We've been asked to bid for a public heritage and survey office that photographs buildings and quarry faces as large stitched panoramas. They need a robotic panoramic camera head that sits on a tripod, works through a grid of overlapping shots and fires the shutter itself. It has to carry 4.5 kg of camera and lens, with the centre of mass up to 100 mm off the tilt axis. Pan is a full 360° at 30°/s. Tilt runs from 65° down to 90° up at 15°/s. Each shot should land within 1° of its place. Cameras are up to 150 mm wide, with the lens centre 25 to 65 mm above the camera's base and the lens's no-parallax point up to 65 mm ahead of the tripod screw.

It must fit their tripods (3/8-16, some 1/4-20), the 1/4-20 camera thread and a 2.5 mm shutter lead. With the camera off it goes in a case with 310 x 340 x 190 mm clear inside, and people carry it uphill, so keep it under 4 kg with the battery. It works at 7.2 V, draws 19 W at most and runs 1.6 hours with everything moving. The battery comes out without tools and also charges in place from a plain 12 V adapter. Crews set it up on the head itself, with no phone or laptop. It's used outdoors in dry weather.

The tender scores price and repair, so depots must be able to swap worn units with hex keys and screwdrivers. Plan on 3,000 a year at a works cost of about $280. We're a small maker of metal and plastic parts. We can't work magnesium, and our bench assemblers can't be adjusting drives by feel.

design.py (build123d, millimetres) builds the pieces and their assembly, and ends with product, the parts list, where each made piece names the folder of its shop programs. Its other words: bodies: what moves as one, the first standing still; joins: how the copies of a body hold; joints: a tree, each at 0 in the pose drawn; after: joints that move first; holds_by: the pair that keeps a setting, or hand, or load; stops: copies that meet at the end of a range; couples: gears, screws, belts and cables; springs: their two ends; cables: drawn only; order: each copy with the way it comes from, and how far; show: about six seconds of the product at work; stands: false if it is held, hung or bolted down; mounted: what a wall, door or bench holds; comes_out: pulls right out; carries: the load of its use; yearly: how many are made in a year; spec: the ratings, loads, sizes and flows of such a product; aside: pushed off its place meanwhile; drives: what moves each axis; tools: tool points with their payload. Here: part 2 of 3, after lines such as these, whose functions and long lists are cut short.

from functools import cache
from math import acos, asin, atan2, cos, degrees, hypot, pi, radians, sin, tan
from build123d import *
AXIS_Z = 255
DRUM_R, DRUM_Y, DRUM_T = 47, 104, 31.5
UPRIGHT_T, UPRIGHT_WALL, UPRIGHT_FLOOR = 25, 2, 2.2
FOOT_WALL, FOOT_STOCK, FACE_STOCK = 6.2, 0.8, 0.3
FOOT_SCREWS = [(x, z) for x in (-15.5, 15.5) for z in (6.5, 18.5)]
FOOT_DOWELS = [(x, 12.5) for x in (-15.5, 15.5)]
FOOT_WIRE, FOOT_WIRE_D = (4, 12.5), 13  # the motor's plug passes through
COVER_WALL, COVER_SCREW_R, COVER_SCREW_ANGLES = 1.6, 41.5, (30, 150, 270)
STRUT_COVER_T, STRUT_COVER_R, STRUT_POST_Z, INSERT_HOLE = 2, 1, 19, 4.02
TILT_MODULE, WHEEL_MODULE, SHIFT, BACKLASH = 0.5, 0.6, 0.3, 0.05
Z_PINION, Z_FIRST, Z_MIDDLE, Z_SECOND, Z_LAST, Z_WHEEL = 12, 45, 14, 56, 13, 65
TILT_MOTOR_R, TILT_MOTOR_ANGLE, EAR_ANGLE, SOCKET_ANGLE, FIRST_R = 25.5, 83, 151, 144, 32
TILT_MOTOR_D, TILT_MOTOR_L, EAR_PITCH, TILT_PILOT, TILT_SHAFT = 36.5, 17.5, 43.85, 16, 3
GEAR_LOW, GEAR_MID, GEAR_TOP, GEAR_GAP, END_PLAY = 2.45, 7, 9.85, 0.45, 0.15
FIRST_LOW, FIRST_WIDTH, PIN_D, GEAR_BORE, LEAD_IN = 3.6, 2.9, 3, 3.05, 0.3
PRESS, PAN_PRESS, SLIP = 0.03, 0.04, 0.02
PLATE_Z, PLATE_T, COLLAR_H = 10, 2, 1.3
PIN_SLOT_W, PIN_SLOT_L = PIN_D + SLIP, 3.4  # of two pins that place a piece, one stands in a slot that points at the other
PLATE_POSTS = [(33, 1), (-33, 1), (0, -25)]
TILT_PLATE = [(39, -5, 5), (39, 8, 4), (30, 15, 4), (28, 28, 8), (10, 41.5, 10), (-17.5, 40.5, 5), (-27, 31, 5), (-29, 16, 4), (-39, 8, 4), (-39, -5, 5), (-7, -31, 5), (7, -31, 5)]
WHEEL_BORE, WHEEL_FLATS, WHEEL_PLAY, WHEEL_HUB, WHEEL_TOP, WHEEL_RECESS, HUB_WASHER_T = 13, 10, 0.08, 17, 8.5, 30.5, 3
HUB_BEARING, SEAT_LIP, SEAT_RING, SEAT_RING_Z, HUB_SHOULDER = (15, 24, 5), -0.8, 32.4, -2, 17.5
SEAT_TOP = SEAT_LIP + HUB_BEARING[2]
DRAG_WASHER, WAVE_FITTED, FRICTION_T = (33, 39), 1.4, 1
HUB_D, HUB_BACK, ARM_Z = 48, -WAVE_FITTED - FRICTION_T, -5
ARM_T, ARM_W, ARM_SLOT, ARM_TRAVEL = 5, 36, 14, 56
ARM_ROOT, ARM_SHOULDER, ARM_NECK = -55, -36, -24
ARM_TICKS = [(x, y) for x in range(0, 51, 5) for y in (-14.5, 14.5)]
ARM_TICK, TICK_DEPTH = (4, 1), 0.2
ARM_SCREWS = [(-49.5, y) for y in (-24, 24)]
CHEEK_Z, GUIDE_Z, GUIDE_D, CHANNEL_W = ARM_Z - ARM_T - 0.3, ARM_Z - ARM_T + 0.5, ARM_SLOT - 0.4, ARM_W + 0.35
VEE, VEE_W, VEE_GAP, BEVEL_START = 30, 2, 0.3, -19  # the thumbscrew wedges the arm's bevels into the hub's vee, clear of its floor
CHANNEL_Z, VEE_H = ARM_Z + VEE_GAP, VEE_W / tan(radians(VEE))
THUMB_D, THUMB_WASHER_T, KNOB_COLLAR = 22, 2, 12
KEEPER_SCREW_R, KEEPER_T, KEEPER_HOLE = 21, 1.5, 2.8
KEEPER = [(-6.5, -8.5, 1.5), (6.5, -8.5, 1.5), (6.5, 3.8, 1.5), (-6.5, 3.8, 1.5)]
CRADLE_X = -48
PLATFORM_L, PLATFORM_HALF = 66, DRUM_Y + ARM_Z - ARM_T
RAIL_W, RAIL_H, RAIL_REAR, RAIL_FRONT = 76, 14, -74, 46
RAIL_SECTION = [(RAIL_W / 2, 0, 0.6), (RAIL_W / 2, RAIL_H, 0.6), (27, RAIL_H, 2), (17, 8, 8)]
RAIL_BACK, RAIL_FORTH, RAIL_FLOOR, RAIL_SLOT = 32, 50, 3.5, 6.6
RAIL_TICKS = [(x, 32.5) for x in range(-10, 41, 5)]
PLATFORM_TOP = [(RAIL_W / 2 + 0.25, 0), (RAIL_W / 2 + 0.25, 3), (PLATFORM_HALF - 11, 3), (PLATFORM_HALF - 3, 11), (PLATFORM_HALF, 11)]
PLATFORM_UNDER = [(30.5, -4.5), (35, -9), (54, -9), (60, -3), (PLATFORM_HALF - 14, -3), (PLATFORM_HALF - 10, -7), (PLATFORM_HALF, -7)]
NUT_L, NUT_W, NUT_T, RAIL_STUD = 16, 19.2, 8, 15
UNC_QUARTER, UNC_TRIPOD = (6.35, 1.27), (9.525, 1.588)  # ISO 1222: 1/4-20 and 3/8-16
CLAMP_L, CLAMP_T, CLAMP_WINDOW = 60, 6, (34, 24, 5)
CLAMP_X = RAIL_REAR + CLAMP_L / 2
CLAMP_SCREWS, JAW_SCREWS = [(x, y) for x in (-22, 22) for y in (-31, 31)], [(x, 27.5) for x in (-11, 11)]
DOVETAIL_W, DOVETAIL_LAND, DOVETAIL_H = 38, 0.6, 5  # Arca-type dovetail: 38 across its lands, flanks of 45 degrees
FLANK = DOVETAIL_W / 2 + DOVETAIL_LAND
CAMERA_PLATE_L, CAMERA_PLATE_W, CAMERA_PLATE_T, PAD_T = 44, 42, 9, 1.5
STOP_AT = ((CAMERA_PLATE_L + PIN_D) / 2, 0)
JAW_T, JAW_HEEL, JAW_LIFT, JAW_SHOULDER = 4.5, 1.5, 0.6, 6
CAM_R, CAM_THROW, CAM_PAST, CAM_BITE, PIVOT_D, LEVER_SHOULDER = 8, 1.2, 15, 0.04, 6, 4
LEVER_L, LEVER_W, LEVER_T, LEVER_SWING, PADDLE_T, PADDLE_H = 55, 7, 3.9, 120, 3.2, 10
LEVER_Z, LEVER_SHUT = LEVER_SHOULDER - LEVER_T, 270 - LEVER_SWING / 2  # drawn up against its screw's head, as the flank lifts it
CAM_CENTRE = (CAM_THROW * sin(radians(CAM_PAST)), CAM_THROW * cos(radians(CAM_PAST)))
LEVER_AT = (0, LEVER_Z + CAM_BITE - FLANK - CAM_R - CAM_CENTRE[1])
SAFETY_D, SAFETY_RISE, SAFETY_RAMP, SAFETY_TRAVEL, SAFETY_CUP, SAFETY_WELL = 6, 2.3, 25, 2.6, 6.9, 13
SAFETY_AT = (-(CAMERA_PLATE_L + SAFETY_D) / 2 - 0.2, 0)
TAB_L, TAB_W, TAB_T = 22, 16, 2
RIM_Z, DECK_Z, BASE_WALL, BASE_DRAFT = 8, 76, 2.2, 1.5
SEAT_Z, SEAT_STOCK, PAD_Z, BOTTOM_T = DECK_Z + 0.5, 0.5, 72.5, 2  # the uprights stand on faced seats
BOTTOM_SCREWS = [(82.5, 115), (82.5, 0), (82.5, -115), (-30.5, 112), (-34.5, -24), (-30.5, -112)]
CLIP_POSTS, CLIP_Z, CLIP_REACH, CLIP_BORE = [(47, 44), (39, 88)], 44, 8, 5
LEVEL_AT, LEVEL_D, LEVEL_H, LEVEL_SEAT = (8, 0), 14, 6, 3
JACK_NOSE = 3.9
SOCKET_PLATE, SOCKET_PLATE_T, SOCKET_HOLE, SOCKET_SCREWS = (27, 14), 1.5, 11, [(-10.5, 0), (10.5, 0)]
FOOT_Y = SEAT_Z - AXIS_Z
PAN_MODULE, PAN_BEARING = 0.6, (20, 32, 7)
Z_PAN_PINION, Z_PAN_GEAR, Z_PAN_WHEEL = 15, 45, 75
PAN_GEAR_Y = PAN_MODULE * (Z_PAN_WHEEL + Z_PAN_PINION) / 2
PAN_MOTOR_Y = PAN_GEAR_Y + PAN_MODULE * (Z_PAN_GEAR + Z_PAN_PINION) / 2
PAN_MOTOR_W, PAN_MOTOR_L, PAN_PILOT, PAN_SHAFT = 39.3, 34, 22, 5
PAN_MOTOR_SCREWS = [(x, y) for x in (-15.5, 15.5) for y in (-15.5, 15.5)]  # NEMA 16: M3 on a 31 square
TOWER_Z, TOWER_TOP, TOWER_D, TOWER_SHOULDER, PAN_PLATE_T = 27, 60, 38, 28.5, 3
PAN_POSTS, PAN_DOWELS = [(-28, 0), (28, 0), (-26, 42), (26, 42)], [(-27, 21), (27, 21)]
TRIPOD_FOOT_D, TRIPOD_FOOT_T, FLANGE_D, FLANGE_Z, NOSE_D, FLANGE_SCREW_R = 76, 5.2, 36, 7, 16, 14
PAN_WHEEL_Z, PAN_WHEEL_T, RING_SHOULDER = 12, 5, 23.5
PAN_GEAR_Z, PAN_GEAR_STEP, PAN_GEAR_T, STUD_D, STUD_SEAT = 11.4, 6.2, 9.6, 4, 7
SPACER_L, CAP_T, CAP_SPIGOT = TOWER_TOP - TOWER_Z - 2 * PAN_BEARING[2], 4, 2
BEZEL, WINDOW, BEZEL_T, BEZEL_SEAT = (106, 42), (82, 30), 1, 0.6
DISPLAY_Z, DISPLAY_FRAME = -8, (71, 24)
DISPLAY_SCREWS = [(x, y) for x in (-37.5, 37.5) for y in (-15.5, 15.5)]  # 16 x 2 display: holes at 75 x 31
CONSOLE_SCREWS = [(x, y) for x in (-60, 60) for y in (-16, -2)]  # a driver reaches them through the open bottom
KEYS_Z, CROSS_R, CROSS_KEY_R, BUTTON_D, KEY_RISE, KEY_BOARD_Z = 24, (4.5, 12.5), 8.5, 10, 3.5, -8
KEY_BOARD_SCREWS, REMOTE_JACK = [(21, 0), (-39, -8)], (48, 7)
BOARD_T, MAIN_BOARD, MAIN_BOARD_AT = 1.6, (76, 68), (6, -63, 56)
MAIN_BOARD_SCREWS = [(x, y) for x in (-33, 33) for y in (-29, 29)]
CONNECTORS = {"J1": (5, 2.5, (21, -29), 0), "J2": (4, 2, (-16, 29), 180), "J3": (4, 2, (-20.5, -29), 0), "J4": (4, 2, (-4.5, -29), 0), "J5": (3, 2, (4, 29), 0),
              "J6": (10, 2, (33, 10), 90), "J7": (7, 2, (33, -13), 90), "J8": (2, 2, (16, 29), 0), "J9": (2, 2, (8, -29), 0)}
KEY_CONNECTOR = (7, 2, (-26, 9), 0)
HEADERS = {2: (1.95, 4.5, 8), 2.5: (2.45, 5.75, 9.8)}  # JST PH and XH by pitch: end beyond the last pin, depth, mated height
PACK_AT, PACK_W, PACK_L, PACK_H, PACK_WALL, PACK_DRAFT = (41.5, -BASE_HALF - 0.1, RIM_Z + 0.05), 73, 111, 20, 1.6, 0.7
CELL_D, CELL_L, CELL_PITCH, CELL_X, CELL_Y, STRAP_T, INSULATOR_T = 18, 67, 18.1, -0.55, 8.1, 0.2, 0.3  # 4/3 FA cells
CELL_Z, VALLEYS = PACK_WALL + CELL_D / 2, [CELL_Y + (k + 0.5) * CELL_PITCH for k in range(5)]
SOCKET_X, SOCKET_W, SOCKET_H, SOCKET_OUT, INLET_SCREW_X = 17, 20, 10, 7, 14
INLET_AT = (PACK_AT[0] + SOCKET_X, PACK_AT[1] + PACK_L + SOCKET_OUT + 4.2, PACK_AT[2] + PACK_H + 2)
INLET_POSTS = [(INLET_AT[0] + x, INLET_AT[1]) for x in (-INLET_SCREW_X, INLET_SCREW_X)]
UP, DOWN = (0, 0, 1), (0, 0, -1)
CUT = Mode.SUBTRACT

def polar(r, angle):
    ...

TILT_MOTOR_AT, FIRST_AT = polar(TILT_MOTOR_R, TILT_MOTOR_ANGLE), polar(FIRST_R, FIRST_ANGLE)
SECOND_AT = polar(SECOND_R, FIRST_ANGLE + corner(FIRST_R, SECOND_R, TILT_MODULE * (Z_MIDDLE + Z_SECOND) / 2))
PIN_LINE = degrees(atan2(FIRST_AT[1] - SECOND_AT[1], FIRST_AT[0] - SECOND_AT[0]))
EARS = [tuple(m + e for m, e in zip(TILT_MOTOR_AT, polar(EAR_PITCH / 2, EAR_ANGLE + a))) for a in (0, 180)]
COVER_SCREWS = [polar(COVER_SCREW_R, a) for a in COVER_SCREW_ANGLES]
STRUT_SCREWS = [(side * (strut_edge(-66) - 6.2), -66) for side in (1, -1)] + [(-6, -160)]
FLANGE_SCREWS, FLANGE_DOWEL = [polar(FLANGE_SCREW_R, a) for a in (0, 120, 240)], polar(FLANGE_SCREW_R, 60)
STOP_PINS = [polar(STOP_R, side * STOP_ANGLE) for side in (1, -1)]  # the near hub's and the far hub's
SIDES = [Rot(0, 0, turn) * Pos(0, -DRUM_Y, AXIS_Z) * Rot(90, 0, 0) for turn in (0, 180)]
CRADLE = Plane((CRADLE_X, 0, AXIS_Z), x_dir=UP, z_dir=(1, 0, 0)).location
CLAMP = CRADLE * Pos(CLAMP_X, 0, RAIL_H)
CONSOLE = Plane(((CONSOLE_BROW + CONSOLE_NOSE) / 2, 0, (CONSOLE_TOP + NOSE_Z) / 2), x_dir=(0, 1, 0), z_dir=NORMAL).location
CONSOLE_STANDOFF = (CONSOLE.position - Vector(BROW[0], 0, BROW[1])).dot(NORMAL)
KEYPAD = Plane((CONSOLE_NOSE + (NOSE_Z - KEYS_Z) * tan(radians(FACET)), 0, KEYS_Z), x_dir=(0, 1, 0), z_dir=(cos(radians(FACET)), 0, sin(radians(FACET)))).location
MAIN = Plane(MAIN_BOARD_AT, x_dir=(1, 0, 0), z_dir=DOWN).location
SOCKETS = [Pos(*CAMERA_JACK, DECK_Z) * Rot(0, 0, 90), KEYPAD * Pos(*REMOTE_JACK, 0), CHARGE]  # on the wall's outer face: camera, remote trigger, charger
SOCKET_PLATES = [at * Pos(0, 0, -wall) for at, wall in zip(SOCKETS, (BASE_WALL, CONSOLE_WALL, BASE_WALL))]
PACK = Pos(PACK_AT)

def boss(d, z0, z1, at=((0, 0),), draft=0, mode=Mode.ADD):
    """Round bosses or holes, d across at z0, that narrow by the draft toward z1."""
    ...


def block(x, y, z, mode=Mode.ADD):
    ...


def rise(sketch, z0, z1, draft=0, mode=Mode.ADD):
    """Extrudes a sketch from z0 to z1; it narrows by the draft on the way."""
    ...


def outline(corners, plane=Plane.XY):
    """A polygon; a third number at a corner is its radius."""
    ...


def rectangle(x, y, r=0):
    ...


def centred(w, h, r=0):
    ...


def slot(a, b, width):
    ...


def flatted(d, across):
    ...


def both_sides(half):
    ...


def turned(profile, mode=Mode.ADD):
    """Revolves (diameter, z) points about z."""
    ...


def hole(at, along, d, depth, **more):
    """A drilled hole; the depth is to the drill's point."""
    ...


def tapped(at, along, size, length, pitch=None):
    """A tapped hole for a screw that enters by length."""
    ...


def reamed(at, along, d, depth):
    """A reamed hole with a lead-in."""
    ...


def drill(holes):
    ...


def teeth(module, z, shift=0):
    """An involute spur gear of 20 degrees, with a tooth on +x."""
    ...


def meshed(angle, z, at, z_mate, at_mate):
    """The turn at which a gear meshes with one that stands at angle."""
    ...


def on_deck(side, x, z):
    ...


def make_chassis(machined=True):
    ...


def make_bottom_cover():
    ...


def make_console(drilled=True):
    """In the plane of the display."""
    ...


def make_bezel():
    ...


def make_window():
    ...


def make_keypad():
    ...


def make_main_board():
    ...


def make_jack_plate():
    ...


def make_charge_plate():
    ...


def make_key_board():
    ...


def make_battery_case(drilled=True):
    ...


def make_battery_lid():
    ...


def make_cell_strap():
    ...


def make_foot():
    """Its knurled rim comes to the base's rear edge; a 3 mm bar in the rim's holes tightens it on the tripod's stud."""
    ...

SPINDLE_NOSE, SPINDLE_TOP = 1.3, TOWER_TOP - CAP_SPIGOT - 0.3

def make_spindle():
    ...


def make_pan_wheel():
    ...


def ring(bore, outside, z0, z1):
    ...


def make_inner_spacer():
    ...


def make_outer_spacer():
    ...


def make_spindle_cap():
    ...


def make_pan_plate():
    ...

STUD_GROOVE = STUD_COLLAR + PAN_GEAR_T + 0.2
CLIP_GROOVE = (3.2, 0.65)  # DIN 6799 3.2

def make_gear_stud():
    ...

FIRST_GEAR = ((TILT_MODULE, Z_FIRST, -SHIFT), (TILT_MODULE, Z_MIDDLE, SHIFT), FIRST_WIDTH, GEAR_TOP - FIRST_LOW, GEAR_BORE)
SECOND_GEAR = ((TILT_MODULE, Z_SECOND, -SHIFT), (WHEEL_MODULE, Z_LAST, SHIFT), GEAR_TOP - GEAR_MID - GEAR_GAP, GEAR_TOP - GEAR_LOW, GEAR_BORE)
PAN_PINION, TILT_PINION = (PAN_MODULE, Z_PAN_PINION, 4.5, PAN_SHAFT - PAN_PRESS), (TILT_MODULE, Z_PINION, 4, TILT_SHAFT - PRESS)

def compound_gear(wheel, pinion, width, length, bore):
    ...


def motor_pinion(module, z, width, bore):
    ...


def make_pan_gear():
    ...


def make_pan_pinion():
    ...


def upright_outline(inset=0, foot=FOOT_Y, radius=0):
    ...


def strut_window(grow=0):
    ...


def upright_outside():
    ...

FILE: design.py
# Posts of the motor plate and thrust faces of the gears, faced in one set-up with the bearing seat
FACED = [*[(at, PLATE_Z) for at in PLATE_POSTS], (FIRST_AT, FIRST_LOW - END_PLAY), (SECOND_AT, GEAR_LOW - END_PLAY)]


@cache
def upright_room():
    """The gear case in the drum, and the wire channels down the struts."""
    depth = UPRIGHT_T - UPRIGHT_FLOOR
    with BuildPart() as p:
        rise(upright_outline(UPRIGHT_WALL, FOOT_Y + FOOT_WALL, 2.5), UPRIGHT_T, UPRIGHT_FLOOR, 2)
        rise(strut_window(UPRIGHT_WALL + depth * tan(radians(2))), UPRIGHT_FLOOR, UPRIGHT_T, 2, CUT)
        for a in COVER_SCREW_ANGLES:
            rise(slot(polar(COVER_SCREW_R, a), polar(DRUM_R + 2, a), 7.2), UPRIGHT_FLOOR, UPRIGHT_T, 2, CUT)
        for x, y in STRUT_SCREWS[:2]:
            rise(slot((x, y), (1.2 * x, y), 7), UPRIGHT_FLOOR, STRUT_POST_Z, 2, CUT)
        boss(7.2, UPRIGHT_FLOOR, STRUT_POST_Z, STRUT_SCREWS[2:], 2, CUT)
        for at, z in FACED[:-1]:
            boss(7, UPRIGHT_FLOOR, z + FACE_STOCK, [at], 3.5, CUT)
        boss(WHEEL_RECESS - 1.5, UPRIGHT_FLOOR, SEAT_TOP - 0.1, draft=6, mode=CUT)
        fillet(p.edges().group_by(Axis.Z)[0], 0.6)
        boss(7, UPRIGHT_FLOOR, FACED[-1][1] + FACE_STOCK, [SECOND_AT], 45, CUT)
        boss(HUB_BEARING[1] - 1, SEAT_TOP, SEAT_RING_Z, draft=5)
    return p.part


UPRIGHT_HOLES = [
    *[tapped((x, y, PLATE_Z), DOWN, 3, 6) for x, y in PLATE_POSTS],
    *[hole((x, y, 0), UP, 2.8, 6.5, ream=PIN_D - PRESS) for x, y in (FIRST_AT, SECOND_AT)],  # the pins are pressed through to an anvil under the inner face
    *[hole((x, y, 0), UP, 3.4, UPRIGHT_T + 2, countersink=6.9) for x, y in COVER_SCREWS + STRUT_SCREWS],
    *[tapped((x, FOOT_Y, z), (0, 1, 0), 4, 7.4) for x, z in FOOT_SCREWS],
    *[reamed((x, FOOT_Y, z), (0, 1, 0), PIN_D - PRESS, 5.4) for x, z in FOOT_DOWELS],
    hole((FOOT_WIRE[0], FOOT_Y, FOOT_WIRE[1]), (0, 1, 0), FOOT_WIRE_D, 11.5)]


def make_upright(machined=True):
    with BuildPart() as p:
        add(upright_outside())
        add(upright_room(), mode=CUT)
        if machined:
            boss(HUB_BEARING[1] + SLIP, SEAT_LIP, SEAT_TOP, mode=CUT)
            boss(HUB_BEARING[1] + 0.8, SEAT_TOP - 0.1, SEAT_TOP - 0.5, draft=45, mode=CUT)
            block((-30, 30), (FOOT_Y - 2, FOOT_Y), (0, UPRIGHT_T), CUT)
            for at, z in FACED:
                boss(10, z, z + 1, [at], mode=CUT)
            drill(UPRIGHT_HOLES)
    return p.part


DRUM_COVER_H = DRUM_T - UPRIGHT_T


@cache
def drum_cover_outside():
    with BuildPart() as p:
        boss(2 * DRUM_R, 0, DRUM_COVER_H, draft=2)
        fillet(p.edges().group_by(Axis.Z)[-1], 2.2)
    return p.part


def drum_cover_room():
    depth = DRUM_COVER_H - COVER_WALL
    with BuildPart() as p:
        boss(2 * (DRUM_R - COVER_WALL), 0, depth, draft=2)
        fillet(p.edges().group_by(Axis.Z)[-1], 0.6)
        for a in COVER_SCREW_ANGLES:
            rise(slot(polar(COVER_SCREW_R, a), polar(DRUM_R, a), 7.2), depth, 0, 1, CUT)
        boss(INSERT_HOLE, 0, 5.5, COVER_SCREWS, 0.6)
    return p.part


def make_drum_cover():
    with BuildPart() as p:
        add(drum_cover_outside())
        add(drum_cover_room(), mode=CUT)
    return p.part


def make_strut_cover():
    with BuildPart() as p:
        with BuildSketch() as s:
            add(upright_outline(foot=FOOT_Y + 0.2))
            add(strut_window(), mode=CUT)
        rise(s.sketch, 0, STRUT_COVER_T)
        fillet([e for e in p.edges().group_by(Axis.Z)[-1] if e.center().Y > FOOT_Y + 1], STRUT_COVER_R)
        block((-50, 50), (-19, 50), (0, STRUT_COVER_T), CUT)
        boss(2 * DRUM_R + 0.4, 0, STRUT_COVER_T, mode=CUT)
        boss(7, 0, STRUT_POST_Z - UPRIGHT_T, STRUT_SCREWS, 1)
        boss(INSERT_HOLE, STRUT_POST_Z - UPRIGHT_T, 0.6, STRUT_SCREWS, 0.6, CUT)
    return p.part


# ---------------------------------------------------------------- tilt axis
HUB_END, SHAFT_Z, SHAFT_D, SHAFT_FLATS = WHEEL_TOP - 0.5, SEAT_TOP - 0.2, WHEEL_BORE - WHEEL_PLAY, WHEEL_FLATS - WHEEL_PLAY
HUB_PROFILE = [(0, CHEEK_Z), (HUB_D, CHEEK_Z), (HUB_D, HUB_BACK - 0.4), (HUB_D - 0.8, HUB_BACK), (HUB_SHOULDER, HUB_BACK), (HUB_SHOULDER, SEAT_LIP), (HUB_BEARING[0], SEAT_LIP),
               (HUB_BEARING[0], SHAFT_Z - 0.4), (HUB_BEARING[0] - 0.8, SHAFT_Z), (SHAFT_D, SHAFT_Z), (SHAFT_D, HUB_END - LEAD_IN), (SHAFT_D - 2 * LEAD_IN, HUB_END), (0, HUB_END)]
HUB_CHANNEL = [(CHANNEL_W / 2 - VEE_W, CHANNEL_Z), (CHANNEL_W / 2, CHANNEL_Z - VEE_H), (CHANNEL_W / 2, CHEEK_Z)]
HUB_THREAD = tapped((0, 0, HUB_END), DOWN, 6, HUB_END - CHEEK_Z)  # for the hub screw at one end and the thumbscrew at the other
HUB_HOLES = [*[tapped((0, y, CHEEK_Z), UP, 2.5, 4.5) for y in (-KEEPER_SCREW_R, KEEPER_SCREW_R)], *[hole((x, y, CHEEK_Z), UP, 2.8, 10.5, ream=PIN_D - PRESS) for x, y in STOP_PINS]]


def make_hub():
    with BuildPart() as p:
        turned(HUB_PROFILE)
        extrude(outline(both_sides(HUB_CHANNEL), Plane.YZ), amount=HUB_D, both=True, mode=CUT)
        boss(GUIDE_D, GUIDE_Z, CHANNEL_Z)
        for side in (1, -1):  # flats for the wheel
            flat = [(SHAFT_FLATS / 2, SHAFT_Z), (SHAFT_D, SHAFT_Z), (SHAFT_D, HUB_END), (SHAFT_FLATS / 2 - LEAD_IN, HUB_END), (SHAFT_FLATS / 2, HUB_END - LEAD_IN)]
            extrude(outline([(side * y, z) for y, z in flat], Plane.YZ), amount=SHAFT_D, both=True, mode=CUT)
        drill([HUB_THREAD, *HUB_HOLES])
    return p.part


def make_keeper():
    with BuildPart() as p:
        rise(outline(KEEPER), 0, KEEPER_T)
        boss(KEEPER_HOLE, 0, KEEPER_T, mode=CUT)
    return p.part


WHEEL_LOW, WHEEL_WEB = GEAR_LOW + 0.15, SEAT_TOP + 0.3


def make_tilt_wheel():
    with BuildPart() as p:
        rise(teeth(WHEEL_MODULE, Z_WHEEL, -SHIFT), WHEEL_LOW, GEAR_MID)
        boss(WHEEL_RECESS, WHEEL_LOW, WHEEL_WEB, mode=CUT)
        boss(WHEEL_HUB, SEAT_TOP, WHEEL_TOP)
        rise(flatted(WHEEL_BORE, WHEEL_FLATS), SEAT_TOP, WHEEL_TOP, mode=CUT)
    return p.part


def make_first_gear():
    return compound_gear(*FIRST_GEAR)


def make_second_gear():
    return compound_gear(*SECOND_GEAR)


def make_tilt_pinion():
    return motor_pinion(*TILT_PINION)


TILT_PLATE_CUTS = [*[(3.4, at) for at in PLATE_POSTS], (WHEEL_HUB + 2, (0, 0)), *[(14, (x, -9)) for x in (-17.5, 17.5)]]
TILT_PLATE_HOLES = [hole((*TILT_MOTOR_AT, PLATE_T), DOWN, TILT_PILOT - 0.3, 9, ream=TILT_PILOT + 0.03, countersink=TILT_PILOT + 2 * LEAD_IN),
                    *[reamed((x, y, 0), UP, PIN_D + SLIP, 5) for x, y in (FIRST_AT, SECOND_AT)]]


def make_tilt_plate():
    """The second gear's pin places it in a round hole; the first gear's pin clocks it in a slot that points at that hole."""
    with BuildPart() as p:
        rise(outline(TILT_PLATE), 0, PLATE_T)
        for d, at in TILT_PLATE_CUTS:
            boss(d, 0, PLATE_T, [at], mode=CUT)
        boss(3 + PLATE_T, 0, -COLLAR_H, EARS)  # extruded and tapped for the motor's screws
        boss(3, -COLLAR_H, PLATE_T, EARS, mode=CUT)
        drill(TILT_PLATE_HOLES)
        with BuildSketch(), Locations(FIRST_AT):
            SlotOverall(PIN_SLOT_L, PIN_SLOT_W, rotation=PIN_LINE)
        extrude(amount=PLATE_T, mode=CUT)
    return p.part


# ---------------------------------------------------------------- cradle
ARM_EDGE = [(ARM_ROOT, PLATFORM_L / 2, 2.5), (ARM_SHOULDER, PLATFORM_L / 2, 3), (ARM_NECK, ARM_W / 2, 6), (ARM_TRAVEL + ARM_W / 2, ARM_W / 2, ARM_W / 2 - 0.1)]
ARM_OUTLINE = [*ARM_EDGE, *[(x, -y, r) for x, y, r in ARM_EDGE[::-1]]]
ARM_SLOT_ENDS = ((0.15, 0), (ARM_TRAVEL - 0.15, 0))
ARM_HOLES = [hole((x, y, 0), UP, 4.5, ARM_T + 2, countersink=9.1) for x, y in ARM_SCREWS]
BEVEL_DEPTH = VEE_H - VEE_GAP


def ticks(places):
    with BuildSketch() as s:
        with Locations(*places):
            SlotOverall(*ARM_TICK, rotation=90)
    return s.sketch


def make_arm():
    with BuildPart() as p:
        rise(outline(ARM_OUTLINE), 0, ARM_T)
        rise(slot(*ARM_SLOT_ENDS, ARM_SLOT), 0, ARM_T, mode=CUT)
        rise(ticks(ARM_TICKS), ARM_T, ARM_T - TICK_DEPTH, mode=CUT)
        half = BEVEL_DEPTH * tan(radians(VEE))
        for y in (-CHANNEL_W / 2, CHANNEL_W / 2):  # bevels on the back, with the cutter's run-out
            extrude(outline([(y - half, 0), (y + half, 0), (y, BEVEL_DEPTH)], Plane.YZ.offset(BEVEL_START)), amount=ARM_TRAVEL + ARM_W, dir=(1, 0, 0), mode=CUT)
            boss(2 * half, 0, BEVEL_DEPTH - 0.1, [(BEVEL_START, y)], VEE, CUT)
        drill(ARM_HOLES)
    return p.part


PLATFORM_HOLES = [hole((0, 0, 0), DOWN, 6.2, 7.5), *[tapped((y, side * PLATFORM_HALF, x - CRADLE_X), (0, -side, 0), 4, 7.1) for x, y in ARM_SCREWS for side in (1, -1)]]


def make_platform():
    with BuildPart() as p:
        extrude(outline(both_sides(PLATFORM_UNDER + PLATFORM_TOP[::-1]), Plane.YZ), amount=PLATFORM_L / 2, both=True)
        drill(PLATFORM_HOLES)
    return p.part


RAIL_PLAY = (RAIL_SLOT - 6) / 2 - 0.05
RAIL_SLOT_ENDS = ((RAIL_PLAY - RAIL_FORTH, 0), (RAIL_BACK - RAIL_PLAY, 0))
RAIL_POCKET = ((-RAIL_FORTH - NUT_L / 2 - 0.5, RAIL_BACK + NUT_L / 2 + 0.5), (-NUT_W / 2 - 0.4, NUT_W / 2 + 0.4), 4.5)
SAFETY_SEAT, SAFETY_BORE = (CLAMP_X + SAFETY_AT[0], SAFETY_AT[1]), SAFETY_CUP + 0.2
RAIL_HOLES = [tapped((CLAMP_X + x, y, RAIL_H), DOWN, 4, 6.1) for x, y in CLAMP_SCREWS]


def make_rail():
    with BuildPart() as p:
        extrude(outline(both_sides(RAIL_SECTION), Plane.YZ.offset(RAIL_REAR)), amount=RAIL_FRONT - RAIL_REAR)
        rise(rectangle(*RAIL_POCKET), RAIL_FLOOR, RAIL_H, mode=CUT)
        rise(slot(*RAIL_SLOT_ENDS, RAIL_SLOT), 0, RAIL_FLOOR, mode=CUT)
        rise(ticks(RAIL_TICKS), RAIL_H, RAIL_H - TICK_DEPTH, mode=CUT)
        boss(SAFETY_BORE, RAIL_H - SAFETY_WELL, RAIL_H, [SAFETY_SEAT], mode=CUT)
        drill(RAIL_HOLES)
    return p.part


NUT = [(x * NUT_L / 2, y * NUT_W / 2, 5) for x, y in ((-1, -1), (1, -1), (1, 1), (-1, 1))]
NUT_HOLES = [tapped((0, 0, NUT_T), DOWN, 6, NUT_T + 0.6)]


def make_rail_nut():
    with BuildPart() as p:
        rise(outline(NUT), 0, NUT_T)
        drill(NUT_HOLES)
    return p.part


CLAMP_HOLES = [*[hole((x, y, CLAMP_T), DOWN, 4.5, CLAMP_T + 2, countersink=9.1) for x, y in CLAMP_SCREWS], *[tapped((x, y, CLAMP_T), DOWN, 5, CLAMP_T + 0.5) for x, y in (LEVER_AT, *JAW_SCREWS)],
               hole((*SAFETY_AT, CLAMP_T), DOWN, SAFETY_D + 0.2, CLAMP_T + 3), hole((*STOP_AT, CLAMP_T), DOWN, 2.8, CLAMP_T + 3, ream=PIN_D - PRESS)]


def make_clamp():
    with BuildPart() as p:
        rise(centred(CLAMP_L, RAIL_W, 2), 0, CLAMP_T)
        rise(centred(*CLAMP_WINDOW), 0, CLAMP_T, mode=CUT)
        drill(CLAMP_HOLES)
    return p.part


JAW_BACK, JAW_NOSE = RAIL_W / 2 - 0.6, JAW_T - 0.8
JAW_SECTION = [(FLANK - JAW_LIFT, JAW_LIFT, 0), (JAW_BACK - JAW_HEEL - JAW_LIFT, JAW_LIFT, 0), (JAW_BACK - JAW_HEEL, 0, 0), (JAW_BACK, 0, 0.5), (JAW_BACK, JAW_T, 0.5),
               (FLANK - JAW_NOSE, JAW_T, 0.3), (FLANK - JAW_NOSE, JAW_NOSE, 0)]
JAW_HOLES = [hole((x, y, JAW_T), DOWN, PIVOT_D + 0.2, JAW_T + 2.5) for x, y in JAW_SCREWS]


def make_jaw():
    """It rocks on its heel under two stacks of disc springs. The shut cam has lifted its nose off the clamp, so that it bears on the flank with 140 N, whatever the wear or the plate's tolerance."""
    with BuildPart() as p:
        extrude(outline(JAW_SECTION, Plane.YZ), amount=CAMERA_PLATE_L / 2, both=True)
        drill(JAW_HOLES)
    return p.part


LEVER_HOLES = [hole((0, 0, LEVER_T), DOWN, PIVOT_D - 0.2, LEVER_T + 4.5, ream=PIVOT_D + 0.05)]
PADDLE_ROOT = (RAIL_W / 2 + LEVER_AT[1] + PADDLE_T / 2) / cos(radians(LEVER_SWING / 2))


def make_lever(drilled=True):
    """An eccentric cone that shuts past its dead centre. The paddle hangs beside the rail, below the camera, and stops on the clamp's side both shut and open."""
    cone, tip = LEVER_T - 0.8, polar(LEVER_L, LEVER_SHUT)
    with BuildPart() as p:
        boss(2 * (CAM_R + cone), cone, 0, [CAM_CENTRE], 45)
        boss(2 * (CAM_R + cone + 0.04), LEVER_T, cone, [CAM_CENTRE], degrees(atan2(0.04, 0.8)))
        rise(slot((0, 0), tip, LEVER_W), LEVER_T, 0, 3)
        rise(slot(polar(PADDLE_ROOT, LEVER_SHUT), tip, PADDLE_T), 0, -PADDLE_H, 1.5)
        if drilled:
            drill(LEVER_HOLES)
    return p.part


SAFETY_TOP, SAFETY_TAIL, SPRING_SEAT = CLAMP_T + SAFETY_RISE, SAFETY_TRAVEL - SAFETY_WELL, 2
SPRING = dict(wire=0.4, outer=3.4, active_coils=12, free_length=19.5, fitted_length=SAFETY_WELL + SPRING_SEAT)


def make_safety_pin():
    """The plate rides in over its ramp, and it springs up behind the plate. Its tab stands out behind the clamp, 16 below the camera."""
    r, key = SAFETY_D / 2, -CLAMP_L / 2 - SAFETY_AT[0] - 0.3
    with BuildPart() as p:
        boss(SAFETY_D, 0, SAFETY_TOP, draft=0.6)
        low = SAFETY_TOP - (SAFETY_D - 0.4) * tan(radians(SAFETY_RAMP))
        extrude(outline([(-r, low), (r - 0.4, SAFETY_TOP), (-r, SAFETY_TOP)], Plane.XZ), amount=r, both=True, mode=CUT)
        rise(rectangle((-TAB_L, 4.5), (-TAB_W / 2, TAB_W / 2), 3), -TAB_T, 0, 3)
        rise(rectangle((key - 1.8, key), (1 - TAB_W / 2, TAB_W / 2 - 1), 0.6), 0, SAFETY_TRAVEL + 1.4, 1)  # runs on the clamp's end, and keeps the tab straight
        boss(SAFETY_CUP, -TAB_T, SAFETY_TAIL, draft=0.6)
        boss(SPRING["outer"] + 1, SAFETY_TAIL, SPRING_SEAT, draft=1, mode=CUT)
    return p.part


def make_safety_spring():
    return ring(SPRING["outer"] - 2 * SPRING["wire"], SPRING["outer"], 0, SPRING["fitted_length"])


CAMERA_PLATE_SECTION = [(DOVETAIL_W / 2, 0, 0), (DOVETAIL_W / 2, DOVETAIL_LAND, 0), (FLANK - DOVETAIL_H, DOVETAIL_H, 0), (CAMERA_PLATE_W / 2, DOVETAIL_H, 0.5), (CAMERA_PLATE_W / 2, CAMERA_PLATE_T, 1)]
SCREW_RECESS, PLATE_LEAD_IN = (14, 4.5), (3.5, 2)
CAMERA_PLATE_HOLES = [hole((0, 0, CAMERA_PLATE_T), DOWN, 6.5, 7.5)]
PLATE_CORNERS = [[(i * (CAMERA_PLATE_L / 2 - x), j * (DOVETAIL_W / 2 - y)) for x, y in ((0, PLATE_LEAD_IN[1]), (0, 0), (PLATE_LEAD_IN[0], 0))] for i in (1, -1) for j in (1, -1)]


def make_camera_plate():
    with BuildPart() as p:
        extrude(outline(both_sides(CAMERA_PLATE_SECTION), Plane.YZ), amount=CAMERA_PLATE_L / 2, both=True)
        for lead_in in PLATE_CORNERS:
            rise(outline(lead_in), 0, PLATE_LEAD_IN[1] + 1, mode=CUT)
        boss(SCREW_RECESS[0], 0, SCREW_RECESS[1], mode=CUT)
        drill(CAMERA_PLATE_HOLES)
    return p.part


PAD, PAD_HOLE = (CAMERA_PLATE_L - 3, CAMERA_PLATE_W - 3), 13


def make_pad():
    with BuildPart() as p:
        rise(centred(*PAD, 3), 0, PAD_T)
        boss(PAD_HOLE, 0, PAD_T, mode=CUT)
    return p.part


# ---------------------------------------------------------------- bought parts
HEADS = {"ISO4762": {3: (5.5, 3), 4: (7, 4), 5: (8.5, 5), 6: (10, 6)}, "ISO7380": {2.5: (4.7, 1.4), 3: (5.7, 1.65)}, "ISO7045": {3: (5.6, 2.4)},
         "ISO10642": {3: (6.72, 1.86), 4: (8.96, 2.48)}, "TAPPING": {2.2: (4.2, 1.83), 2.9: (5.5, 2.41)}}


def make_screw(kind, d, length):
    head, high = HEADS[kind][d]
    point_length = 0.8 * d if kind == "TAPPING" else 0.12 * d
    shank = [(0, -length), ((0.2 if kind == "TAPPING" else 0.77) * d, -length), (d, point_length - length)]
    top = 0 if kind == "ISO10642" else high
    with BuildPart() as p:
        if kind == "ISO10642":
            turned([*shank, (d, -high), (head, 0), (0, 0)])
        elif kind == "ISO4762":
            turned([*shank, (d, 0), (head, 0), (head, 0.9 * high), (0.9 * head, high), (0, high)])
        else:
            turned([*shank, (d, 0), (head, 0), (head, (0.15 if kind == "ISO7380" else 0.45) * high), (0.85 * head, 0.65 * high), (0.55 * head, high), (0, high)])
        with BuildSketch(Plane.XY.offset(top)):
            if kind in ("ISO7045", "TAPPING"):
                Rectangle(0.5 * head, 0.2 * d)
                Rectangle(0.2 * d, 0.5 * head)
            else:
                RegularPolygon((0.4 if kind == "ISO4762" else 0.3) * d, 6, major_radius=False)
        extrude(amount=-0.55 * high, mode=CUT)
    return p.part


def make_nut(d, across, high):
    with BuildPart() as p:
        with BuildSketch():
            RegularPolygon(across / 2, 6, major_radius=False)
            Circle(d / 2, mode=CUT)
        extrude(amount=high)
    return p.part


def make_dowel(d, length):
    with BuildPart() as p:
        turned([(0, 0), (0.8 * d, 0), (d, 0.1 * d), (d, length - 0.1 * d), (0.8 * d, length), (0, length)])
    return p.part


def make_e_clip(groove, outside, thickness):
    with BuildPart() as p:
        add(ring(groove, outside, 0, thickness))
        block((0, outside), (-0.42 * groove, 0.42 * groove), (0, thickness), CUT)
    return p.part


CAMERA_GROOVE, CAMERA_SCREW_L = (4.7, 5.45), 10.5  # it stands 4.5 above the pad, ISO 1222


def make_camera_screw():
    """It turns freely in the plate, a clip keeps it there, and its thread goes into the camera."""
    d, (low, high) = UNC_QUARTER[0], CAMERA_GROOVE
    with BuildPart() as p:
        turned([(0, -4), (12, -4), (12, 0), (d, 0), (d, low), (5, low), (5, high), (d, high), (d, CAMERA_SCREW_L - 0.5), (d - 1, CAMERA_SCREW_L), (0, CAMERA_SCREW_L)])
        block((-7, 7), (-1, 1), (-4, -2.2), CUT)
    return p.part


def make_shoulder_screw(shoulder):
    with BuildPart() as p:
        turned([(0, -5.5), (5, -5.5), (5, 0), (PIVOT_D, 0), (PIVOT_D, shoulder), (10, shoulder), (10, shoulder + 3), (0, shoulder + 3)])
        with BuildSketch(Plane.XY.offset(shoulder + 3)):
            RegularPolygon(1.5, 6, major_radius=False)
        extrude(amount=-2.2, mode=CUT)
    return p.part


def make_disc_springs(bore, outside, thickness, fitted):
    """Three discs in series, as fitted."""
    edges = [((outside, bore)[k % 2], k * fitted / 3) for k in range(4)]
    with BuildPart() as p:
        for (d0, z0), (d1, z1) in zip(edges, edges[1:]):
            d0_land, d1_land = d0 + 0.1 * (d1 - d0), d1 - 0.1 * (d1 - d0)
            turned([(d0, z0), (d0_land, z0), (d1, z1 - thickness), (d1, z1), (d1_land, z1), (d0, z0 + thickness)])
    return p.part


def make_cable_clip():
    """Its tab lies under z = 0, and its loop runs along y."""
    r = CLIP_BORE / 2
    with BuildPart() as p:
        with BuildSketch(Plane.XZ):
            add(rectangle((-CLIP_REACH, 4), (-2, 0)))
            with Locations((-CLIP_REACH, -r - 1)):
                Circle(r + 1)
                Circle(r, mode=CUT)
        extrude(amount=4, both=True)
        boss(3.2, -2, 0, mode=CUT)
    return p.part


def make_cable_bush():
    with BuildPart() as p:
        turned([(11.2, -1), (16, -1), (16, 0), (FOOT_WIRE_D - 0.2, 0), (FOOT_WIRE_D - 0.2, 11.1), (FOOT_WIRE_D + 0.8, 11.1), (FOOT_WIRE_D - 0.6, 13), (11.2, 13)])
        block((-8, 8), (-0.8, 0.8), (3, 13), CUT)
        block((-0.8, 0.8), (-8, 8), (3, 13), CUT)
    return p.part


def make_bearing(bore, outside, width, split):
    """The inner and the outer ring."""
    return ring(bore, split, 0, width), ring(split + 0.5, outside, 0, width)


def make_pan_motor():
    """39 mm stepper, its face on z = 0 and its shaft down."""
    with BuildPart() as p:
        with BuildSketch():
            Rectangle(PAN_MOTOR_W, PAN_MOTOR_W)
            Rectangle(50, 50, rotation=45, mode=Mode.INTERSECT)
        extrude(amount=PAN_MOTOR_L)
        boss(PAN_PILOT, -2, 0)
        boss(PAN_SHAFT + 0.1, -2, 6, mode=CUT)
        boss(20.4, 6, PAN_MOTOR_L - 6, mode=CUT)
        boss(3, 0, 4.5, PAN_MOTOR_SCREWS, mode=CUT)
        block((-6, 6), (PAN_MOTOR_W / 2, PAN_MOTOR_W / 2 + 3), (PAN_MOTOR_L - 9, PAN_MOTOR_L - 2))
    return p.part

MOTOR_SOCKET = (TILT_MOTOR_D / 2 + 4, 0, 9)


def make_tilt_motor():
    """36 mm pancake stepper with two ears and a keyed socket for its lead, its face on z = 0 and its shaft down."""
    with BuildPart() as p:
        boss(TILT_MOTOR_D, 0, TILT_MOTOR_L)
        rise(rectangle((TILT_MOTOR_D / 2 - 2, MOTOR_SOCKET[0]), (-5, 5)).rotate(Axis.Z, SOCKET_ANGLE), MOTOR_SOCKET[2] - 2.4, MOTOR_SOCKET[2] + 2.4)
        rise(slot((-EAR_PITCH / 2, 0), (EAR_PITCH / 2, 0), 7), 0, 2)
        boss(TILT_PILOT, -1.5, 0)
        boss(TILT_SHAFT + 0.1, -1.5, 4, mode=CUT)
        boss(18.4, 4, TILT_MOTOR_L - 4, mode=CUT)
        boss(3.2, 0, 2, [(-EAR_PITCH / 2, 0), (EAR_PITCH / 2, 0)], mode=CUT)
    return p.part


def make_rotor(shaft, reach, d, z0, z1):
    with BuildPart() as p:
        boss(shaft, LEAD_IN - reach, z0 + 0.1)
        boss(shaft, LEAD_IN - reach, -reach, draft=45)
        boss(d, z0 + 0.1, z1 - 0.1)
    return p.part


def make_knob(d, high, stud):
    """Fluted thumbscrew with an M6 stud. It bears on a narrow steel collar."""
    with BuildPart() as p:
        turned([(0, -stud), (5, -stud), (6, 0.5 - stud), (6, 0), (KNOB_COLLAR, 0), (KNOB_COLLAR, 1), (d, 1), (d, high - 1.5), (d - 3, high), (0, high)])
        boss(3, 3, high, [polar(d / 2 + 0.6, a) for a in range(0, 360, 30)], mode=CUT)
    return p.part


def make_turned(profile):
    with BuildPart() as p:
        turned(profile)
    return p.part


def make_display():
    with BuildPart() as p:
        rise(centred(80, 36), -BOARD_T, 0)
        rise(centred(*DISPLAY_FRAME), 0, 6.8)
        block((-32, 8), (13, 16), (-BOARD_T - 5, -BOARD_T))
        boss(2.5, -BOARD_T, 0, DISPLAY_SCREWS, mode=CUT)
    return p.part


def make_connector(poles, pitch, *_):
    """A keyed header and the plug that pulls out of it, as one piece"""
    end, depth, high = HEADERS[pitch]
    half = (poles - 1) * pitch / 2 + end
    with BuildPart() as p:
        block((-half, half), (-depth / 2, depth / 2), (0, high - 2))
        block((0.6 - half, half - 0.6), (0.65 - depth / 2, depth / 2 - 0.65), (high - 2, high))
        block((-0.5, 0.5), (0, depth / 2), (high - 2, high))
    return p.part


def make_pack_socket():
    with BuildPart() as p:
        block((-SOCKET_W / 2, SOCKET_W / 2), (-PACK_WALL - 0.15, SOCKET_OUT), (0, SOCKET_H))
        block((-SOCKET_W / 2 - 2, SOCKET_W / 2 + 2), (-PACK_WALL - 1.4, -PACK_WALL - 0.15), (0, SOCKET_H))
        for x in (-6, 0, 6):
            block((x - 0.5, x + 0.5), (1, SOCKET_OUT), (1.5, SOCKET_H), CUT)
    return p.part


def make_battery_inlet():
    """It hangs under z = 0."""
    with BuildPart() as p:
        block((-INLET_SCREW_X - 4, INLET_SCREW_X + 4), (-4, 4), (-2, 0))
        block((-SOCKET_W / 2, SOCKET_W / 2), (-4, 4), (-2 - SOCKET_H, -2))
        for x in (-6, 0, 6):
            block((x - 0.4, x + 0.4), (-9.5, -4), (-SOCKET_H, -4))
        boss(3.2, -2, 0, [(-INLET_SCREW_X, 0), (INLET_SCREW_X, 0)], mode=CUT)
    return p.part


def make_protector():
    """With its bed of heat-conducting glue on the two cells below it"""
    with BuildPart() as p:
        block((-10, 10), (-2.5, 2.5), (3.5, 8.3))
        with Locations((0, -CELL_PITCH / 2), (0, CELL_PITCH / 2)):
            Cylinder(CELL_D / 2, CELL_L, rotation=(0, 90, 0), mode=CUT)
    return p.part


# ---------------------------------------------------------------- places
FLIP = Rot(180, 0, 0)
SECOND_TURN = meshed(0, Z_WHEEL, (0, 0), Z_LAST, SECOND_AT)
FIRST_TURN = meshed(SECOND_TURN, Z_SECOND, SECOND_AT, Z_MIDDLE, FIRST_AT)
PINION_TURN = meshed(FIRST_TURN, Z_FIRST, FIRST_AT, Z_PINION, TILT_MOTOR_AT)
PAN_GEAR_TURN = meshed(0, Z_PAN_WHEEL, (0, 0), Z_PAN_PINION, (0, PAN_GEAR_Y))
PAN_PINION_TURN = meshed(PAN_GEAR_TURN, Z_PAN_GEAR, (0, PAN_GEAR_Y), Z_PAN_PINION, (0, PAN_MOTOR_Y))
PLATE_TOP = PLATE_Z + PLATE_T
TILT_MOTOR = Pos(*TILT_MOTOR_AT, PLATE_TOP) * Rot(0, 0, EAR_ANGLE)
TILT_PINION_Z, PAN_PINION_Z = FIRST_LOW - 0.5, PAN_GEAR_Z + PAN_GEAR_STEP - 0.3
PAN_MOTOR = Pos(0, PAN_MOTOR_Y, TOWER_Z)
STUD = Pos(0, PAN_GEAR_Y, TOWER_Z - PAN_PLATE_T) * FLIP
PAN_BEARINGS = [Pos(0, 0, TOWER_Z), Pos(0, 0, TOWER_TOP - PAN_BEARING[2])]
KEEPERS = [s * Rot(0, 0, a) * Pos(0, KEEPER_SCREW_R, CHEEK_Z - KEEPER_T) for s in SIDES for a in (0, 180)]
ARMS = [Pos(0, side * (DRUM_Y + ARM_Z), AXIS_Z) * Rot(side * 90, 0, 0) for side in (-1, 1)]
LEVER = CLAMP * Pos(*LEVER_AT, CLAMP_T + LEVER_Z)
CAMERA_PLATE = CLAMP * Pos(0, 0, CLAMP_T)
RAIL_KNOB = CRADLE * Pos(0, 0, PLATFORM_UNDER[0][1]) * FLIP
KEY_BOARD_AT = KEYPAD * Pos(0, 0, KEY_BOARD_Z - BOARD_T)
JACKS = [at * Pos(0, 0, -SOCKET_PLATE_T) for at in SOCKET_PLATES[:2]]
LOOSE_PLUG = Pos(-20, -99.5, DECK_Z + 3.5) * Rot(0, 90, 0)
CELLS = [PACK * Pos(CELL_X, CELL_Y + k * CELL_PITCH, CELL_Z) * Rot(0, 90 * (-1) ** k, 0) for k in range(6)]
STRAPS = [PACK * Plane((CELL_X + CELL_L / 2 * (-1) ** k, y, CELL_Z), x_dir=(0, 1, 0), z_dir=((-1) ** k, 0, 0)).location for k, y in enumerate(VALLEYS)]
PLUGS = {ref: MAIN * Pos(*at, BOARD_T) * Rot(0, 0, angle) for ref, (_, _, at, angle) in CONNECTORS.items()}
KEY_PLUG = KEY_BOARD_AT * Pos(*KEY_CONNECTOR[2], 0) * FLIP
PROTECTOR = PACK * Pos(0, VALLEYS[0], CELL_Z)

if __name__ == "__main__":
    upright, drum_cover, strut_cover, hub, arm, keeper = make_upright(), make_drum_cover(), make_strut_cover(), make_hub(), make_arm(), make_keeper()
    tilt_wheel, first_gear, second_gear, tilt_pinion, tilt_plate = make_tilt_wheel(), make_first_gear(), make_second_gear(), make_tilt_pinion(), make_tilt_plate()
    tilt_motor, tilt_rotor = make_tilt_motor(), make_rotor(TILT_SHAFT, PLATE_TOP - TILT_PINION_Z, 18, 4, TILT_MOTOR_L - 4)
    hub_rings, pan_rings = make_bearing(*HUB_BEARING, 17.9), make_bearing(*PAN_BEARING, 23.8)
    gear_pin, long_dowel, dowel, insert = make_dowel(PIN_D, 12), make_dowel(PIN_D, 10), make_dowel(PIN_D, 8), ring(3, 4, -4, 0)
    wave_washer = ring(*DRAG_WASHER, -WAVE_FITTED, 0)
    friction_washer, hub_washer, thumb_washer = ring(*DRAG_WASHER, 0, FRICTION_T), ring(6.4, WHEEL_HUB, 0, HUB_WASHER_T), ring(6.6, THUMB_D, -THUMB_WASHER_T, 0)
    jaw_screw, jaw_springs, cable_clip = make_shoulder_screw(JAW_SHOULDER), make_disc_springs(6.2, 12.5, 0.35, JAW_SHOULDER - JAW_T), make_cable_clip()
    cap_3x5, cap_3x8, cap_3x10, cap_4x10, cap_6x12 = (make_screw("ISO4762", *size) for size in ((3, 5), (3, 8), (3, 10), (4, 10), (6, 12)))
    sunk_3x16, sunk_3x25, sunk_3x30, sunk_4x12 = (make_screw("ISO10642", *size) for size in ((3, 16), (3, 25), (3, 30), (4, 12)))
    button_25x6, button_3x6, button_3x8 = (make_screw("ISO7380", *size) for size in ((2.5, 6), (3, 6), (3, 8)))
    pan_3x8, tapping_22, tapping_29 = make_screw("ISO7045", 3, 8), make_screw("TAPPING", 2.2, 6.5), make_screw("TAPPING", 2.9, 9.5)
    thumbscrew, strap, jack_nut = make_knob(THUMB_D, 9, 10), make_cell_strap(), make_nut(6, 8, 1.5)
    cell = make_turned([(0, -CELL_L / 2), (CELL_D, -CELL_L / 2), (CELL_D, CELL_L / 2 - 0.5), (8, CELL_L / 2 - 0.5), (8, CELL_L / 2), (0, CELL_L / 2)])
    jack = make_turned([(0, -11), (8, -11), (8, 0), (6, 0), (6, JACK_NOSE), (2.5, JACK_NOSE), (2.5, -8), (0, -8)])
    jack_plug = make_turned([(0, -11), (2.5, -11), (2.5, 0), (7, 0), (7, 11), (4.5, 16), (0, 16)])
    bush, jack_plate = make_cable_bush(), make_jack_plate()
    plug = {n: make_connector(n, 2) for n in (2, 3, 4, 7, 10)}
    assembly = Compound(children=[
        Location() * make_foot(),  # Foot-1
        Location() * make_spindle(),  # Spindle-1
        Pos(0, 0, SPINDLE_NOSE) * make_turned([(UNC_QUARTER[0], -1), (12, -1), (12, 0), (UNC_TRIPOD[0], 0), (UNC_TRIPOD[0], 8), (UNC_QUARTER[0], 8)]),  # Thread reducer-1
        Pos(0, 0, PAN_WHEEL_Z) * make_pan_wheel(),  # Pan wheel-1
        Pos(*FLANGE_DOWEL, FLANGE_Z) * long_dowel,  # Pan wheel dowel-1
        *[Pos(x, y, 0.09) * FLIP * sunk_3x16 for x, y in FLANGE_SCREWS],  # Foot screw
        *[at * pan_rings[0] for at in PAN_BEARINGS],  # Pan bearing inner
        *[at * pan_rings[1] for at in PAN_BEARINGS],  # Pan bearing outer
        Pos(0, 0, TOWER_Z + PAN_BEARING[2]) * make_inner_spacer(),  # Inner spacer-1
        Pos(0, 0, TOWER_Z + PAN_BEARING[2]) * make_outer_spacer(),  # Outer spacer-1
        Pos(0, 0, TOWER_TOP) * make_spindle_cap(),  # Spindle cap-1
        Pos(0, 0, TOWER_TOP + CAP_T) * make_screw("ISO4762", 5, 16),  # Cap screw-1
        Location() * make_chassis(),  # Chassis-1
        Location() * make_bottom_cover(),  # Bottom cover-1
        *[Pos(x, y, RIM_Z - BOTTOM_T) * FLIP * button_3x8 for x, y in BOTTOM_SCREWS],  # Bottom screw
        Pos(0, 0, TOWER_Z - PAN_PLATE_T) * make_pan_plate(),  # Pan plate-1
        *[Pos(x, y, TOWER_Z - PAN_PLATE_T) * dowel for x, y in PAN_DOWELS],  # Pan plate dowel
        *[Pos(x, y, TOWER_Z - PAN_PLATE_T) * FLIP * cap_3x10 for x, y in PAN_POSTS],  # Pan plate screw
        STUD * make_gear_stud(),  # Gear stud-1
        STUD * Pos(0, 0, STUD_GROOVE + 0.02) * make_e_clip(CLIP_GROOVE[0], 7, 0.6),  # Gear clip-1
        Pos(0, PAN_GEAR_Y, PAN_GEAR_Z + PAN_GEAR_T) * Rot(0, 0, PAN_GEAR_TURN) * FLIP * make_pan_gear(),  # Pan gear-1
        PAN_MOTOR * make_pan_motor(),  # Pan motor-1
        PAN_MOTOR * make_rotor(PAN_SHAFT, TOWER_Z - PAN_PINION_Z, 20, 6, PAN_MOTOR_L - 6),  # Pan rotor-1
        Pos(0, PAN_MOTOR_Y, PAN_PINION_Z) * Rot(0, 0, PAN_PINION_TURN) * make_pan_pinion(),  # Pan pinion-1
        *[PAN_MOTOR * Pos(x, y, -PAN_PLATE_T) * FLIP * button_3x6 for x, y in PAN_MOTOR_SCREWS],  # Pan motor screw
        Pos(*LEVEL_AT, DECK_Z - LEVEL_SEAT) * make_turned([(0, 0), (LEVEL_D, 0), (LEVEL_D, LEVEL_H - 0.8), (LEVEL_D - 1.6, LEVEL_H), (0, LEVEL_H)]),  # Level-1
        *[s * upright for s in SIDES],  # Upright
        *[Pos(*on_deck(s, *at)[:2], PAD_Z) * FLIP * cap_4x10 for s in SIDES for at in FOOT_SCREWS],  # Upright screw
        *[Pos(*on_deck(s, *at)[:2], PAD_Z) * dowel for s in SIDES for at in FOOT_DOWELS],  # Upright dowel
        *[Pos(*on_deck(s, *FOOT_WIRE)[:2], PAD_Z) * bush for s in SIDES],  # Cable bush
        *[s * Pos(0, 0, UPRIGHT_T) * drum_cover for s in SIDES],  # Drum cover
        *[s * Pos(0, 0, UPRIGHT_T) * strut_cover for s in SIDES],  # Strut cover
        *[s * Pos(x, y, UPRIGHT_T) * FLIP * insert for s in SIDES for x, y in COVER_SCREWS],  # Drum insert
        *[s * Pos(x, y, STRUT_POST_Z) * FLIP * insert for s in SIDES for x, y in STRUT_SCREWS],  # Strut insert
        *[s * Pos(x, y, 0.09) * FLIP * sunk_3x30 for s in SIDES for x, y in COVER_SCREWS],  # Drum screw
        *[s * Pos(x, y, 0.09) * FLIP * sunk_3x25 for s in SIDES for x, y in STRUT_SCREWS],  # Strut screw
        *[s * hub for s in SIDES],  # Hub
        *[s * Pos(0, 0, SEAT_LIP) * hub_rings[0] for s in SIDES],  # Hub bearing inner
        *[s * Pos(0, 0, SEAT_LIP) * hub_rings[1] for s in SIDES],  # Hub bearing outer
        *[s * wave_washer for s in SIDES],  # Wave washer
        *[s * Pos(0, 0, HUB_BACK) * friction_washer for s in SIDES],  # Friction washer
        *[s * Pos(*at, CHEEK_Z) * long_dowel for s, at in zip(SIDES, STOP_PINS)],  # Tilt stop pin
        *[s * tilt_wheel for s in SIDES],  # Tilt wheel
        *[s * Pos(0, 0, WHEEL_TOP) * hub_washer for s in SIDES],  # Hub washer
        *[s * Pos(0, 0, WHEEL_TOP + HUB_WASHER_T) * cap_6x12 for s in SIDES],  # Hub screw
        *[s * Pos(*at, 0) * gear_pin for s in SIDES for at in (FIRST_AT, SECOND_AT)],  # Gear pin
        *[s * Pos(*FIRST_AT, FIRST_LOW) * Rot(0, 0, FIRST_TURN) * first_gear for s in SIDES],  # First gear
        *[s * Pos(*SECOND_AT, GEAR_TOP) * Rot(0, 0, SECOND_TURN) * FLIP * second_gear for s in SIDES],  # Second gear
        *[s * Pos(0, 0, PLATE_Z) * tilt_plate for s in SIDES],  # Tilt plate
        *[s * Pos(x, y, PLATE_TOP) * cap_3x8 for s in SIDES for x, y in PLATE_POSTS],  # Tilt plate screw
        *[s * TILT_MOTOR * tilt_motor for s in SIDES],  # Tilt motor
        *[s * TILT_MOTOR * tilt_rotor for s in SIDES],  # Tilt rotor
        *[s * Pos(*TILT_MOTOR_AT, TILT_PINION_Z) * Rot(0, 0, PINION_TURN) * tilt_pinion for s in SIDES],  # Tilt pinion
        *[s * Pos(x, y, PLATE_TOP + 2) * cap_3x5 for s in SIDES for x, y in EARS],  # Tilt motor screw
        *[at * keeper for at in KEEPERS],  # Keeper
        *[at * FLIP * button_25x6 for at in KEEPERS],  # Keeper screw
        *[s * Pos(0, 0, ARM_Z - ARM_T) * thumb_washer for s in SIDES],  # Thumbscrew washer
        *[s * Pos(0, 0, ARM_Z - ARM_T - THUMB_WASHER_T) * FLIP * thumbscrew for s in SIDES],  # Thumbscrew
        *[at * arm for at in ARMS],  # Arm
        *[at * Pos(x, y, 0.07) * FLIP * sunk_4x12 for at in ARMS for x, y in ARM_SCREWS],  # Arm screw
        CRADLE * make_platform(),  # Platform-1
        CRADLE * make_rail(),  # Rail-1
        CRADLE * Pos(0, 0, RAIL_FLOOR) * make_rail_nut(),  # Rail nut-1
        RAIL_KNOB * make_knob(28, 12, RAIL_STUD),  # Rail knob-1
        CLAMP * make_clamp(),  # Clamp-1
        *[CLAMP * Pos(x, y, CLAMP_T - 0.07) * sunk_4x12 for x, y in CLAMP_SCREWS],  # Clamp screw
        CLAMP * Pos(*STOP_AT, 0) * long_dowel,  # Stop pin-1
        CAMERA_PLATE * make_jaw(),  # Jaw-1
        *[CAMERA_PLATE * Pos(x, y, JAW_T) * jaw_springs for x, y in JAW_SCREWS],  # Jaw spring
        *[CAMERA_PLATE * Pos(x, y, 0) * jaw_screw for x, y in JAW_SCREWS],  # Jaw screw
        LEVER * make_lever(),  # Lever-1
        CLAMP * Pos(*LEVER_AT, CLAMP_T) * make_shoulder_screw(LEVER_SHOULDER),  # Lever screw-1
        CLAMP * Pos(*SAFETY_AT, 0) * make_safety_pin(),  # Safety pin-1
        CLAMP * Pos(*SAFETY_AT, -SAFETY_WELL) * make_safety_spring(),  # Safety spring-1
        CAMERA_PLATE * make_camera_plate(),  # Camera plate-1
        CAMERA_PLATE * Pos(0, 0, CAMERA_PLATE_T) * make_pad(),  # Pad-1
        CAMERA_PLATE * Pos(0, 0, SCREW_RECESS[1]) * make_camera_screw(),  # Camera screw-1
        CAMERA_PLATE * Pos(0, 0, SCREW_RECESS[1] + CAMERA_GROOVE[0] + 0.02) * make_e_clip(5, 11, 0.7),  # Screw clip-1
        CONSOLE * make_console(),  # Console-1
        *[CONSOLE * Pos(x, y, -CONSOLE_STANDOFF - BASE_WALL) * FLIP * tapping_29 for x, y in CONSOLE_SCREWS],  # Console screw
        CONSOLE * Pos(0, 0, -BEZEL_SEAT) * make_bezel(),  # Bezel-1
        CONSOLE * Pos(0, 0, -BEZEL_SEAT) * make_window(),  # Window-1
        CONSOLE * Pos(0, 0, DISPLAY_Z) * make_display(),  # Display-1
        *[CONSOLE * Pos(x, y, DISPLAY_Z - BOARD_T) * FLIP * tapping_22 for x, y in DISPLAY_SCREWS],  # Display screw
        KEYPAD * make_keypad(),  # Keypad-1
        KEY_BOARD_AT * make_key_board(),  # Key board-1
        *[KEY_BOARD_AT * Pos(x, y, 0) * FLIP * tapping_22 for x, y in KEY_BOARD_SCREWS],  # Key board screw
        MAIN * make_main_board(),  # Main board-1
        *[MAIN * Pos(x, y, BOARD_T) * pan_3x8 for x, y in MAIN_BOARD_SCREWS],  # Main board screw
        PLUGS["J1"] * make_connector(*CONNECTORS["J1"]),  # Battery connector-1
        *[PLUGS[ref] * plug[4] for ref in ("J2", "J3", "J4")],  # Motor connector
        PLUGS["J5"] * plug[3],  # Camera connector-1
        PLUGS["J6"] * plug[10],  # Display connector-1
        *[at * plug[7] for at in (PLUGS["J7"], KEY_PLUG)],  # Key connector
        *[PLUGS[ref] * plug[2] for ref in ("J8", "J9")],  # Socket connector
        *[at * jack for at in JACKS],  # Jack
        *[at * jack_nut for at in SOCKET_PLATES[:2]],  # Jack nut
        *[at * jack_plate for at in SOCKET_PLATES[:2]],  # Jack plate
        SOCKET_PLATES[2] * make_charge_plate(),  # Charge plate-1
        *[at * Pos(x, y, 0) * button_3x6 for at in SOCKETS for x, y in SOCKET_SCREWS],  # Socket plate screw
        *[at * jack_plug for at in (JACKS[0] * Pos(0, 0, JACK_NOSE), LOOSE_PLUG)],  # Camera lead plug
        SOCKET_PLATES[2] * make_turned([(0, -13), (6.5, -13), (6.5, -8), (8, -8), (8, 0), (10, 0), (10, 2), (5.6, 2), (5.6, -7), (0, -7)]),  # Charge socket-1
        SOCKET_PLATES[2] * Pos(0, 0, -SOCKET_PLATE_T - 4) * make_nut(8, 13, 4),  # Charge socket nut-1
        Pos(INLET_AT) * make_battery_inlet(),  # Battery inlet-1
        *[Pos(x, y, INLET_AT[2] - 2) * FLIP * pan_3x8 for x, y in INLET_POSTS],  # Inlet screw
        *[Pos(x, y, CLIP_Z) * cable_clip for x, y in CLIP_POSTS],  # Cable clip
        *[Pos(x, y, CLIP_Z - 2) * FLIP * pan_3x8 for x, y in CLIP_POSTS],  # Cable clip screw
        PACK * make_battery_case(),  # Battery case-1
        PACK * Pos(0, 0, PACK_H) * make_battery_lid(),  # Battery lid-1
        *[at * cell for at in CELLS],  # Cell
        *[at * strap for at in STRAPS],  # Cell strap
